Our installers keep complaining about patch cords hanging off the fronts of switches and patch panels, with the plugs taking the weight. I'd like our own 2U horizontal cable organizer for 19-inch racks, to go above or below that gear and lead the cords sideways to the posts. Any one point must take 60 cords of 6 mm, at 40 g a metre, no more than half full. The cords turn down at the posts, so hold them right beside both posts and at least every 160 mm between. People must be able to add or remove a cord with its plugs on, but a straight tug toward the aisle mustn't free it. Some cords go through to the rear, with boots up to 15 mm. Nothing may nick a jacket.

It has to fit standard racks: 482.6 ±0.4 mm wide, 88.1 mm high at most, M6 fixing centres 465.1 by 76.2 mm, 9.5 mm square holes in 2 mm posts, and 450 mm clear between the posts. Older posts sit up to 2 mm off sideways. Doors limit us to 80 mm in front of the posts. One person holds it while driving the screws, so 0.9 kg at most with fixings. A 30 N downward knock at the front mustn't leave it bent. Any exposed metal must be at rack earth without an extra wire. It lives indoors but may sit in unheated stores, and it mustn't rust.

Figure on 3,000 a year, with other heights likely later. It should cost under 12 dollars to make, fixings included, with no more than 3,000 dollars of tooling. We're an ordinary rack builder: presses, welding, laser and punching, grinding, tumbling, strip and wire bending, brakes, a paint line and assembly benches. Moulders, die casters, platers, extruders and fastener stockists are all nearby.

The designer's answer:

**What the cords ask for**

Sixty cords weigh 2.4 kg a metre. A support that carries half a bay and 0.3 m of cord turning down at the post sees about 2.4 × 0.37 × 9.81 = 9 N, so I rate each support at 10 N. The 30 N knock is three times that and sets the strength.

Sixty 6 mm cords have a section of 60 × 28.3 = 1,700 mm². At half fill, each support must enclose at least 3,400 mm².

**Open rings on a panel, or a duct**

A slotted plastic duct with a cover would hold the bundle within 80 mm of depth. It still needs a metal panel to reach the rack, and its cover comes off for every added cord. Left off, the cover no longer retains anything. I choose open rings on a steel panel: two kinds of made piece, with no loose part in daily use.

Supports beside both posts put the outer rings at 207 mm from the middle. Three rings would then stand 207 mm apart, over the 160 mm limit. Four stand 138 mm apart. Five would also do, but they cost another ring and leave only about 87 mm clear between neighbours. With four, the clear bay is 122 mm and takes a 100 mm window for cords going to the rear.

**A way in that is not a way out**

A closed ring would have to be threaded, which the plugs forbid. A plain gap in the front lets a cord out the way it came in. So each ring ends in two fingers in different planes. The lower arm reaches 70 mm from the panel and carries a rising finger. The upper arm reaches 56 mm and carries a hanging one.

The tips overlap by 10 mm in height, so a cord pulled straight forward always meets a finger. The way in is the 12 mm between the fingers: down behind the front one, then under the rear one. A 6 mm cord passes without force.

The ring is 86 mm high and encloses about 4,750 mm², so sixty cords fill 36% of it.

**Ring strip sized by the knock**

A 30 N load on the front finger acts about 68 mm from the middle of the back leg, giving 2,040 N·mm at the root bend. Strip of 16 by 2 mm has a section modulus of 10.7 mm³. That gives 191 MPa, and the tight bend raises the inside to about 230 MPa. S355 yields at 355 MPa, so the knock uses two thirds of it. Strip 1.5 mm thick would see about 395 MPa and start to yield. Soft mild steel at 2 mm could yield too.

Using the whole depth allowance, with a 78 mm arm, would raise the stress to about 255 MPa for room the bundle doesn't need.

Round wire of 5 mm would be strong enough and lighter. But it puts the bundle on a narrow crown and meets the panel on a line. Flat strip gives the cords 16 mm of width and gives a weld a flat lap.

**A panel that stays light and straight**

The panel is 1.5 mm DC01. In 2 mm sheet it would weigh about 0.60 kg instead of 0.45 kg and take the product past 0.9 kg.

A flat 1.5 mm sheet is limp, with a second moment of only 87.8 × 1.5³ / 12 = 25 mm⁴. Lips along the top and bottom edges, 7 mm deep from the front face, raise that to over 200 mm⁴. They fold rearward, out of the cords' way. They are 444 mm long, to pass the 450 mm between the posts, and stop short of the ears, which must lie flat on the posts.

The ear slots are 13 by 7 mm. With the coat on, the lips allow about 2.9 mm of sideways shift each way, and the slots allow more than that.

The three windows are 27 mm high, so a 15 mm boot passes easily. Metal 9 to 13 mm wide remains between the rings and the windows beside them.

**Making 3,000 panels and 12,000 rings**

The tooling limit and the likely other heights rule out dedicated dies. The panel is laser cut, brushed on both faces to break the window edges to 0.3 mm, and given two bends on the press brake. Round-ended reliefs, 2 mm wide and 4 mm deep, reach past the 3 mm outside radius of the bends.

The ring nearly closes on itself, which would trap a brake's punch. A press die would need a horn and side cams. A CNC strip bender forms it with no die of its own, hanging finger first and long arm last. In return it asks for one inside radius, 3 mm, at all four bends. The strip is bought with rolled edges, 0.5 mm in radius. A belt grinder rounds the finger tips to 5 mm. A narrow belt then rounds the tips' edges to 0.5 mm, reaching the inner ones through the 12 mm gap. Tumbling is out, because open rings would chain together.

**Joining, coat and earth**

Screws or rivets would add parts and leave heads among the cords. Three spot welds, 30 mm apart down the middle of each back leg, add neither. Under the knock, the weld nearest the root pulls about 2,040 / 8 = 255 N. Over a 6 mm nugget of 28 mm² that is 9 MPa.

Welding needs bare steel, so the whole weldment is powder coated afterwards, 80 microns thick. The bare panel is 87.8 mm high to leave room for the coat.

Powder insulates, so each screw gets a toothed washer that cuts through it. The washer is 11 mm across on a 7 mm slot, so its teeth find metal above and below. Earth then runs through washer, screw and cage nut to the post.

The bought kit is four of each: M6 x 16 screws to ISO 7045, DIN 6797 A 6.4 washers, and M6 cage nuts for 9.5 mm holes.

**Order of assembly**

1. Cut, brush and bend the panel; bend the rings and grind their tips.
2. Locate the panel in the weld jig by its ear slots.
3. Weld the two inner rings while the outer places are empty and leave the cranked electrode room. Then weld the outer two. The jig accepts a ring only with its long arm down.
4. Check flatness and finger gaps, and peel-test the first piece of each lot.
5. Degrease, phosphate, powder coat and cure.
6. Try it on a rack gauge and pack it with the loose kit.

**Check against the brief**

- Rack fit: met at nominal sizes. Coated, it is 482.8 mm wide and 87.96 mm high, the lips measure 444.2 mm, and the slots sit on the standard centres. The height leaves only 0.14 mm for errors in the two bends and the coat, so the rack gauge must check it.
- Posts 2 mm off: met, with about 2.9 mm each way.
- Depth: met, about 72 mm in front of the posts.
- Sixty cords at half fill: met, at 36%.
- Support spacing: met, 138 mm, with the outer rings centred 18 mm from the posts.
- Cords in with plugs on, and held against a straight tug: met in shape by the 12 mm gap and 10 mm overlap. How hard a tug the fingers stand is open, as told below.
- Boots to the rear: met.
- Mass: met. The steel weldment is about 0.74 kg, within 10% of the 0.72 kg nominal, and about 0.8 kg with coat and kit.
- 30 N knock: to be tested. By calculation the ring sees 230 MPa, the weld nuggets 9 MPa and the twisted ears about 35 MPa, from 3 × 2,070 / (80 × 1.5²). The thin sheet around the lowest weld is not worked out.
- Jackets: to be tested. The window edges have a radius of only 0.3 mm and depend on the brushing being done properly. Every cord passes both finger tips on its way in. Left square across the strip's thickness, their ends would have only the coat over them, so their edges are ground to a radius of 0.5 mm, like the strip's long ones. That depends on the grinding being done properly too, and before release cords must be drawn past the tips without a nick.
- Earth and rust: to be tested, on coated samples.
- Cost and tooling: not costed. Before release the made pieces, coat and kit must be priced against 12 dollars, and the weld jig and electrode against 3,000. Two kinds of made piece, no dedicated dies and no fasteners in the weldment serve them.

One weak spot is the ears, where the lips stop. A straight outward pull of 100 N on an inner ring puts roughly 6 N·m on the ear at the reliefs. Over 30 mm³ that is about 200 MPa, which can set soft DC01. Longer lips would foul the posts. The same pull on a finger, 40 mm from its arm, puts 4,000 N·mm on the bend. That is twice the knock's moment, and about 450 MPa is past the strip's yield. Neither is settled: the buyer must say how hard a tug to allow for, and the panel's steel and the ring strip must then be sized for it. Cords should be lifted out of the rings, not hauled.

design.py (build123d, millimetres) builds the pieces and their assembly, and ends with product, the parts list, where each made piece names the folder of its shop programs. Its other words: bodies: what moves as one, the first standing still; joins: how the copies of a body hold; order: each copy with the way it comes from, and how far; stands: false if it is held, hung or bolted down; mounted: what a wall, door or bench holds; beside: lies by the product; carries: the load of its use; yearly: how many are made in a year; spec: the ratings, loads, sizes and flows of such a product; tools: tool points with their payload.

FILE: design.py
"""19-inch 2U horizontal cable organizer: a slotted steel panel with four spot-welded rings."""
import math

from build123d import *


# Panel sheet
SHEET = 1.5  # gauge
BEND_R = 1.5  # inside
BEND_OUT = BEND_R + SHEET
COAT_UM = 80  # powder, over the whole weldment

# Rack face: IEC 60297 / EIA-310, 2U
PANEL_W = 482.6
PANEL_H = 87.8  # bare: the coat brings it to 88, under the standard's 88.1
SLOT_PITCH_X = 465.1
SLOT_PITCH_Z = 76.2
SLOT_L = 13  # ear slots for M6 rack screws
SLOT_W = 7
EAR_R = 2

# Stiffening lips, folded rearward
LIP_L = 444  # passes the 450 between the rack's posts
LIP_DEPTH = 7  # from the front face
LIP_R = 1  # corners broken for the hand
RELIEF_W = 2
RELIEF_DEPTH = 4

# Cable windows, one in each bay
WINDOW_COUNT = 3
WINDOW_L = 100
WINDOW_W = 27
WINDOW_PITCH = 140
WINDOW_EDGE_R = 0.3  # deburred for the cords

# Rings: the fingers overlap in height, and a cord goes in between them
RING_T = 2  # a 30 N knock on the finger stresses the root bend to two thirds of yield; gauge
RING_BEND_R = 3
RING_BEND_OUT = RING_BEND_R + RING_T
RING_W = 16  # leaves 8 from each spot weld to the edge
RING_EDGE_R = 0.5  # the strip comes with rolled edges; the tips are ground to match
RING_H = 86
LOWER_ARM = 70
UPPER_ARM = 56
FINGER = 48
TIP_R = 5
RING_COUNT = 4
RING_PITCH = 138
RING_XS = [(n - (RING_COUNT - 1) / 2) * RING_PITCH for n in range(RING_COUNT)]

RING_LOAD = 10  # newtons on each lower arm

# Spot welds down the middle of each back leg
WELD_COUNT = 3
WELD_PITCH = 30
WELD_NUGGET = 6

# Mounting kit, packed loose: a screw, a toothed washer and a cage nut for each ear slot
KIT_COUNT = 4
KIT_PITCH = 15
KIT_XS = [(n + 0.5) * KIT_PITCH for n in range(KIT_COUNT)]

# Rack screw: ISO 7045 M6 x 16
THREAD = 6
SCREW_L = 16
HEAD_D = 12
HEAD_H = 4.6
HEAD_R = 2.5
RECESS_L = 6.8
RECESS_W = 1.2
RECESS_DEPTH = 3
SCREW_LEAN = math.atan((HEAD_D - THREAD) / 2 / SCREW_L)

# Toothed washer: DIN 6797 A 6.4; its teeth cut through the coat and bond the panel to the rack
WASHER_D = 11
WASHER_BORE = 6.4
WASHER_T = 0.7
TOOTH_COUNT = 8
TOOTH_GAP = 1.8
TOOTH_DEPTH = 1.2

# Cage nut: M6, for the 9.5 square holes of IEC 60297 posts
POST_HOLE = 9.5
POST_T = 2
CAGE_W = 13
CAGE_L = 9
CAGE_H = 6
CAGE_T = 0.5
CAGE_HOOK = 1
NUT_W = 11
NUT_H = 4


def make_panel():
    """Origin: the middle of the front face."""
    with BuildPart() as panel:
        # Channel between the ears
        with BuildSketch(Plane.YZ) as channel:
            Rectangle(LIP_DEPTH, PANEL_H, align=(Align.MIN, Align.CENTER))
            with Locations((SHEET, 0)):
                Rectangle(LIP_DEPTH, PANEL_H - 2 * SHEET, align=(Align.MIN, Align.CENTER), mode=Mode.SUBTRACT)
            outside, inside, _ = channel.vertices().group_by(Axis.X)
            fillet(outside, BEND_OUT)
            fillet(inside, BEND_R)
        extrude(amount=LIP_L / 2, both=True)
        fillet(panel.edges().filter_by(Axis.Z).group_by(Axis.Y)[-1], LIP_R)

        # Flat ears, with a round-ended relief at each end of each lip
        with BuildSketch(Plane.XZ) as ears:
            Rectangle(PANEL_W, PANEL_H)
            Rectangle(LIP_L, PANEL_H, mode=Mode.SUBTRACT)
            with GridLocations(LIP_L + RELIEF_W, PANEL_H, 2, 2):
                SlotOverall(2 * RELIEF_DEPTH, RELIEF_W, rotation=90, mode=Mode.SUBTRACT)
            rows = ears.vertices().group_by(Axis.Y)
            fillet(rows[0] + rows[-1], EAR_R)
        extrude(amount=-SHEET)

        # Rack slots
        with BuildSketch(Plane.XZ):
            with GridLocations(SLOT_PITCH_X, SLOT_PITCH_Z, 2, 2):
                SlotOverall(SLOT_L, SLOT_W)
        extrude(amount=-SHEET, mode=Mode.SUBTRACT)

        # Cable windows, their edges broken on both faces
        with BuildSketch(Plane.XZ):
            with GridLocations(WINDOW_PITCH, 0, WINDOW_COUNT, 1):
                SlotOverall(WINDOW_L, WINDOW_W)
        extrude(amount=-SHEET, mode=Mode.SUBTRACT)
        fillet(panel.edges(Select.LAST).filter_by(Plane.XZ), WINDOW_EDGE_R)
    return panel.part


def make_ring():
    """Origin: the middle of the back leg's face that lies on the panel."""
    top, bottom = RING_H / 2, -RING_H / 2
    with BuildPart() as ring:
        # Outside of the strip: hanging finger, upper arm, back leg, lower arm, rising finger
        with BuildSketch(Plane.YZ):
            with BuildLine():
                FilletPolyline(
                    (-UPPER_ARM, top - FINGER), (-UPPER_ARM, top), (0, top),
                    (0, bottom), (-LOWER_ARM, bottom), (-LOWER_ARM, bottom + FINGER),
                    radius=RING_BEND_OUT,
                )
                offset(amount=RING_T, side=Side.RIGHT)
            make_face()
        extrude(amount=RING_W / 2, both=True)

        # Rounded tips and edges spare the cords' jackets; the long edges' fillets run on around the tips
        fillet([edge for edge in ring.edges().filter_by(Axis.Y) if edge.length < 2 * RING_T], TIP_R)
        fillet([edge for edge in ring.edges().filter_by(Plane.YZ) if edge.length > 2 * RING_T], RING_EDGE_R)
    return ring.part


def make_rack_screw():
    """Origin: under the head."""
    with BuildPart() as screw:
        with BuildSketch():
            Circle(HEAD_D / 2)
        extrude(amount=HEAD_H)
        fillet(screw.edges().sort_by(Axis.Z)[-1], HEAD_R)
        with BuildSketch():
            Circle(THREAD / 2)
        extrude(amount=-SCREW_L)
        with BuildSketch(Plane.XY.offset(HEAD_H)):
            Rectangle(RECESS_L, RECESS_W)
            Rectangle(RECESS_W, RECESS_L)
        extrude(amount=-RECESS_DEPTH, mode=Mode.SUBTRACT)
    return screw.part


def make_toothed_washer():
    """Origin: the middle of its underside."""
    with BuildPart() as washer:
        # The teeth are drawn without their twist
        with BuildSketch():
            Circle(WASHER_D / 2)
            Circle(WASHER_BORE / 2, mode=Mode.SUBTRACT)
            with PolarLocations(WASHER_D / 2, TOOTH_COUNT):
                Rectangle(2 * TOOTH_DEPTH, TOOTH_GAP, mode=Mode.SUBTRACT)
        extrude(amount=WASHER_T)
    return washer.part


def make_cage_nut():
    """Origin: the middle of the cage's back."""
    side, neck, post = CAGE_W / 2, POST_HOLE / 2, CAGE_H + POST_T
    with BuildPart() as nut:
        # Spring cage, with two hooks that reach through the post's hole
        with BuildSketch(Plane.XZ):
            with BuildLine():
                Polyline((0, 0), (side, 0), (side, CAGE_H), (neck, CAGE_H), (neck, post), (neck + CAGE_HOOK, post + CAGE_HOOK))
                offset(amount=CAGE_T, side=Side.LEFT, kind=Kind.INTERSECTION)
            make_face()
            mirror(about=Plane.YZ)
        extrude(amount=CAGE_L / 2, both=True)

        # Square nut
        with BuildSketch(Plane.XY.offset(CAGE_T)):
            Rectangle(NUT_W, NUT_W)
        extrude(amount=NUT_H)
        Hole(THREAD / 2)
    return nut.part


if __name__ == "__main__":
    panel, ring = make_panel(), make_ring()
    screw, washer, nut = make_rack_screw(), make_toothed_washer(), make_cage_nut()
    lying = Location((0, 0, HEAD_D / 2 * math.cos(SCREW_LEAN)), (math.degrees(SCREW_LEAN) - 90, 0, 0))
    assembly = Compound(children=[
        Location((0, 0, PANEL_H / 2)) * panel,  # Panel-1
        *[Location((x, 0, PANEL_H / 2)) * ring for x in RING_XS],  # Ring
        *[Location((x, 2 * KIT_PITCH, 0)) * lying * screw for x in KIT_XS],  # Rack screw
        *[Location((-x, KIT_PITCH, 0)) * nut for x in KIT_XS],  # Cage nut
        *[Location((-x, 2 * KIT_PITCH, 0)) * washer for x in KIT_XS],  # Toothed washer
    ])

RINGS = [f"Ring-{n + 1}" for n in range(RING_COUNT)]
SCREWS, NUTS, WASHERS = ([f"{name}-{n + 1}" for n in range(KIT_COUNT)] for name in ("Rack screw", "Cage nut", "Toothed washer"))
KIT = SCREWS + NUTS + WASHERS
FINISH = "#c5c7cd paint"  # light grey powder coat

product = {
    "name": "19-inch 2U horizontal cable organizer",
    "yearly": 3000,
    "pieces": {
        "Panel": {"folder": "panel", "material": "steel DC01", "finish": FINISH},
        # The strip is ordered in the cold-forming grade, S355MC
        "Ring": {"folder": "ring", "material": "structural steel S355", "finish": FINISH},
        "Rack screw": {"bought": "ISO7045 M6x16", "finish": "zinc steel"},
        "Cage nut": {"bought": "cage nut M6 for 9.5 square holes", "material": "steel", "finish": "zinc steel"},
        "Toothed washer": {"bought": "toothed lock washer DIN 6797 A 6.4", "material": "spring steel", "finish": "zinc steel"},
    },
    "bodies": {"frame": ["Panel-1", *RINGS]},
    # Spot welded before coating, in a jig that places and keys the rings, with a cranked electrode
    "joins": [[name, "Panel-1", "weld"] for name in RINGS],
    "order": [
        {"put": ["Panel-1"]},
        {"put": RINGS[1:3], "from": [0, -1, 0], "travel": 30},
        {"put": [RINGS[0], RINGS[3]], "from": [0, -1, 0], "travel": 30},
        {"put": KIT, "from": [0, 0, 1], "travel": 30},
    ],
    "stands": False,
    "mounted": ["Panel-1"],
    "beside": KIT,
    "carries": [{"on": RINGS, "newtons": RING_LOAD * RING_COUNT}],
    "spec": {
        "size": [PANEL_W, LOWER_ARM + LIP_DEPTH, PANEL_H],
        "grams": 720,  # nominal, within 10%
        "celsius": [-40, 70],  # in store; from 5 in use
        "mates": [["Panel-1", "rack 19 2U"]],
        "swap": {"pull": [0, -1, 0], "grip": "Ring-2", "tools": True, "undo": SCREWS},  # cords out first
        "loads": [
            {"on": name, "newtons": RING_LOAD, "way": [0, 0, -1],
             "at": [x, RING_BEND_OUT - LOWER_ARM, (PANEL_H - RING_H) / 2 + RING_T]}
            for name, x in zip(RINGS, RING_XS)
        ],
    },
}
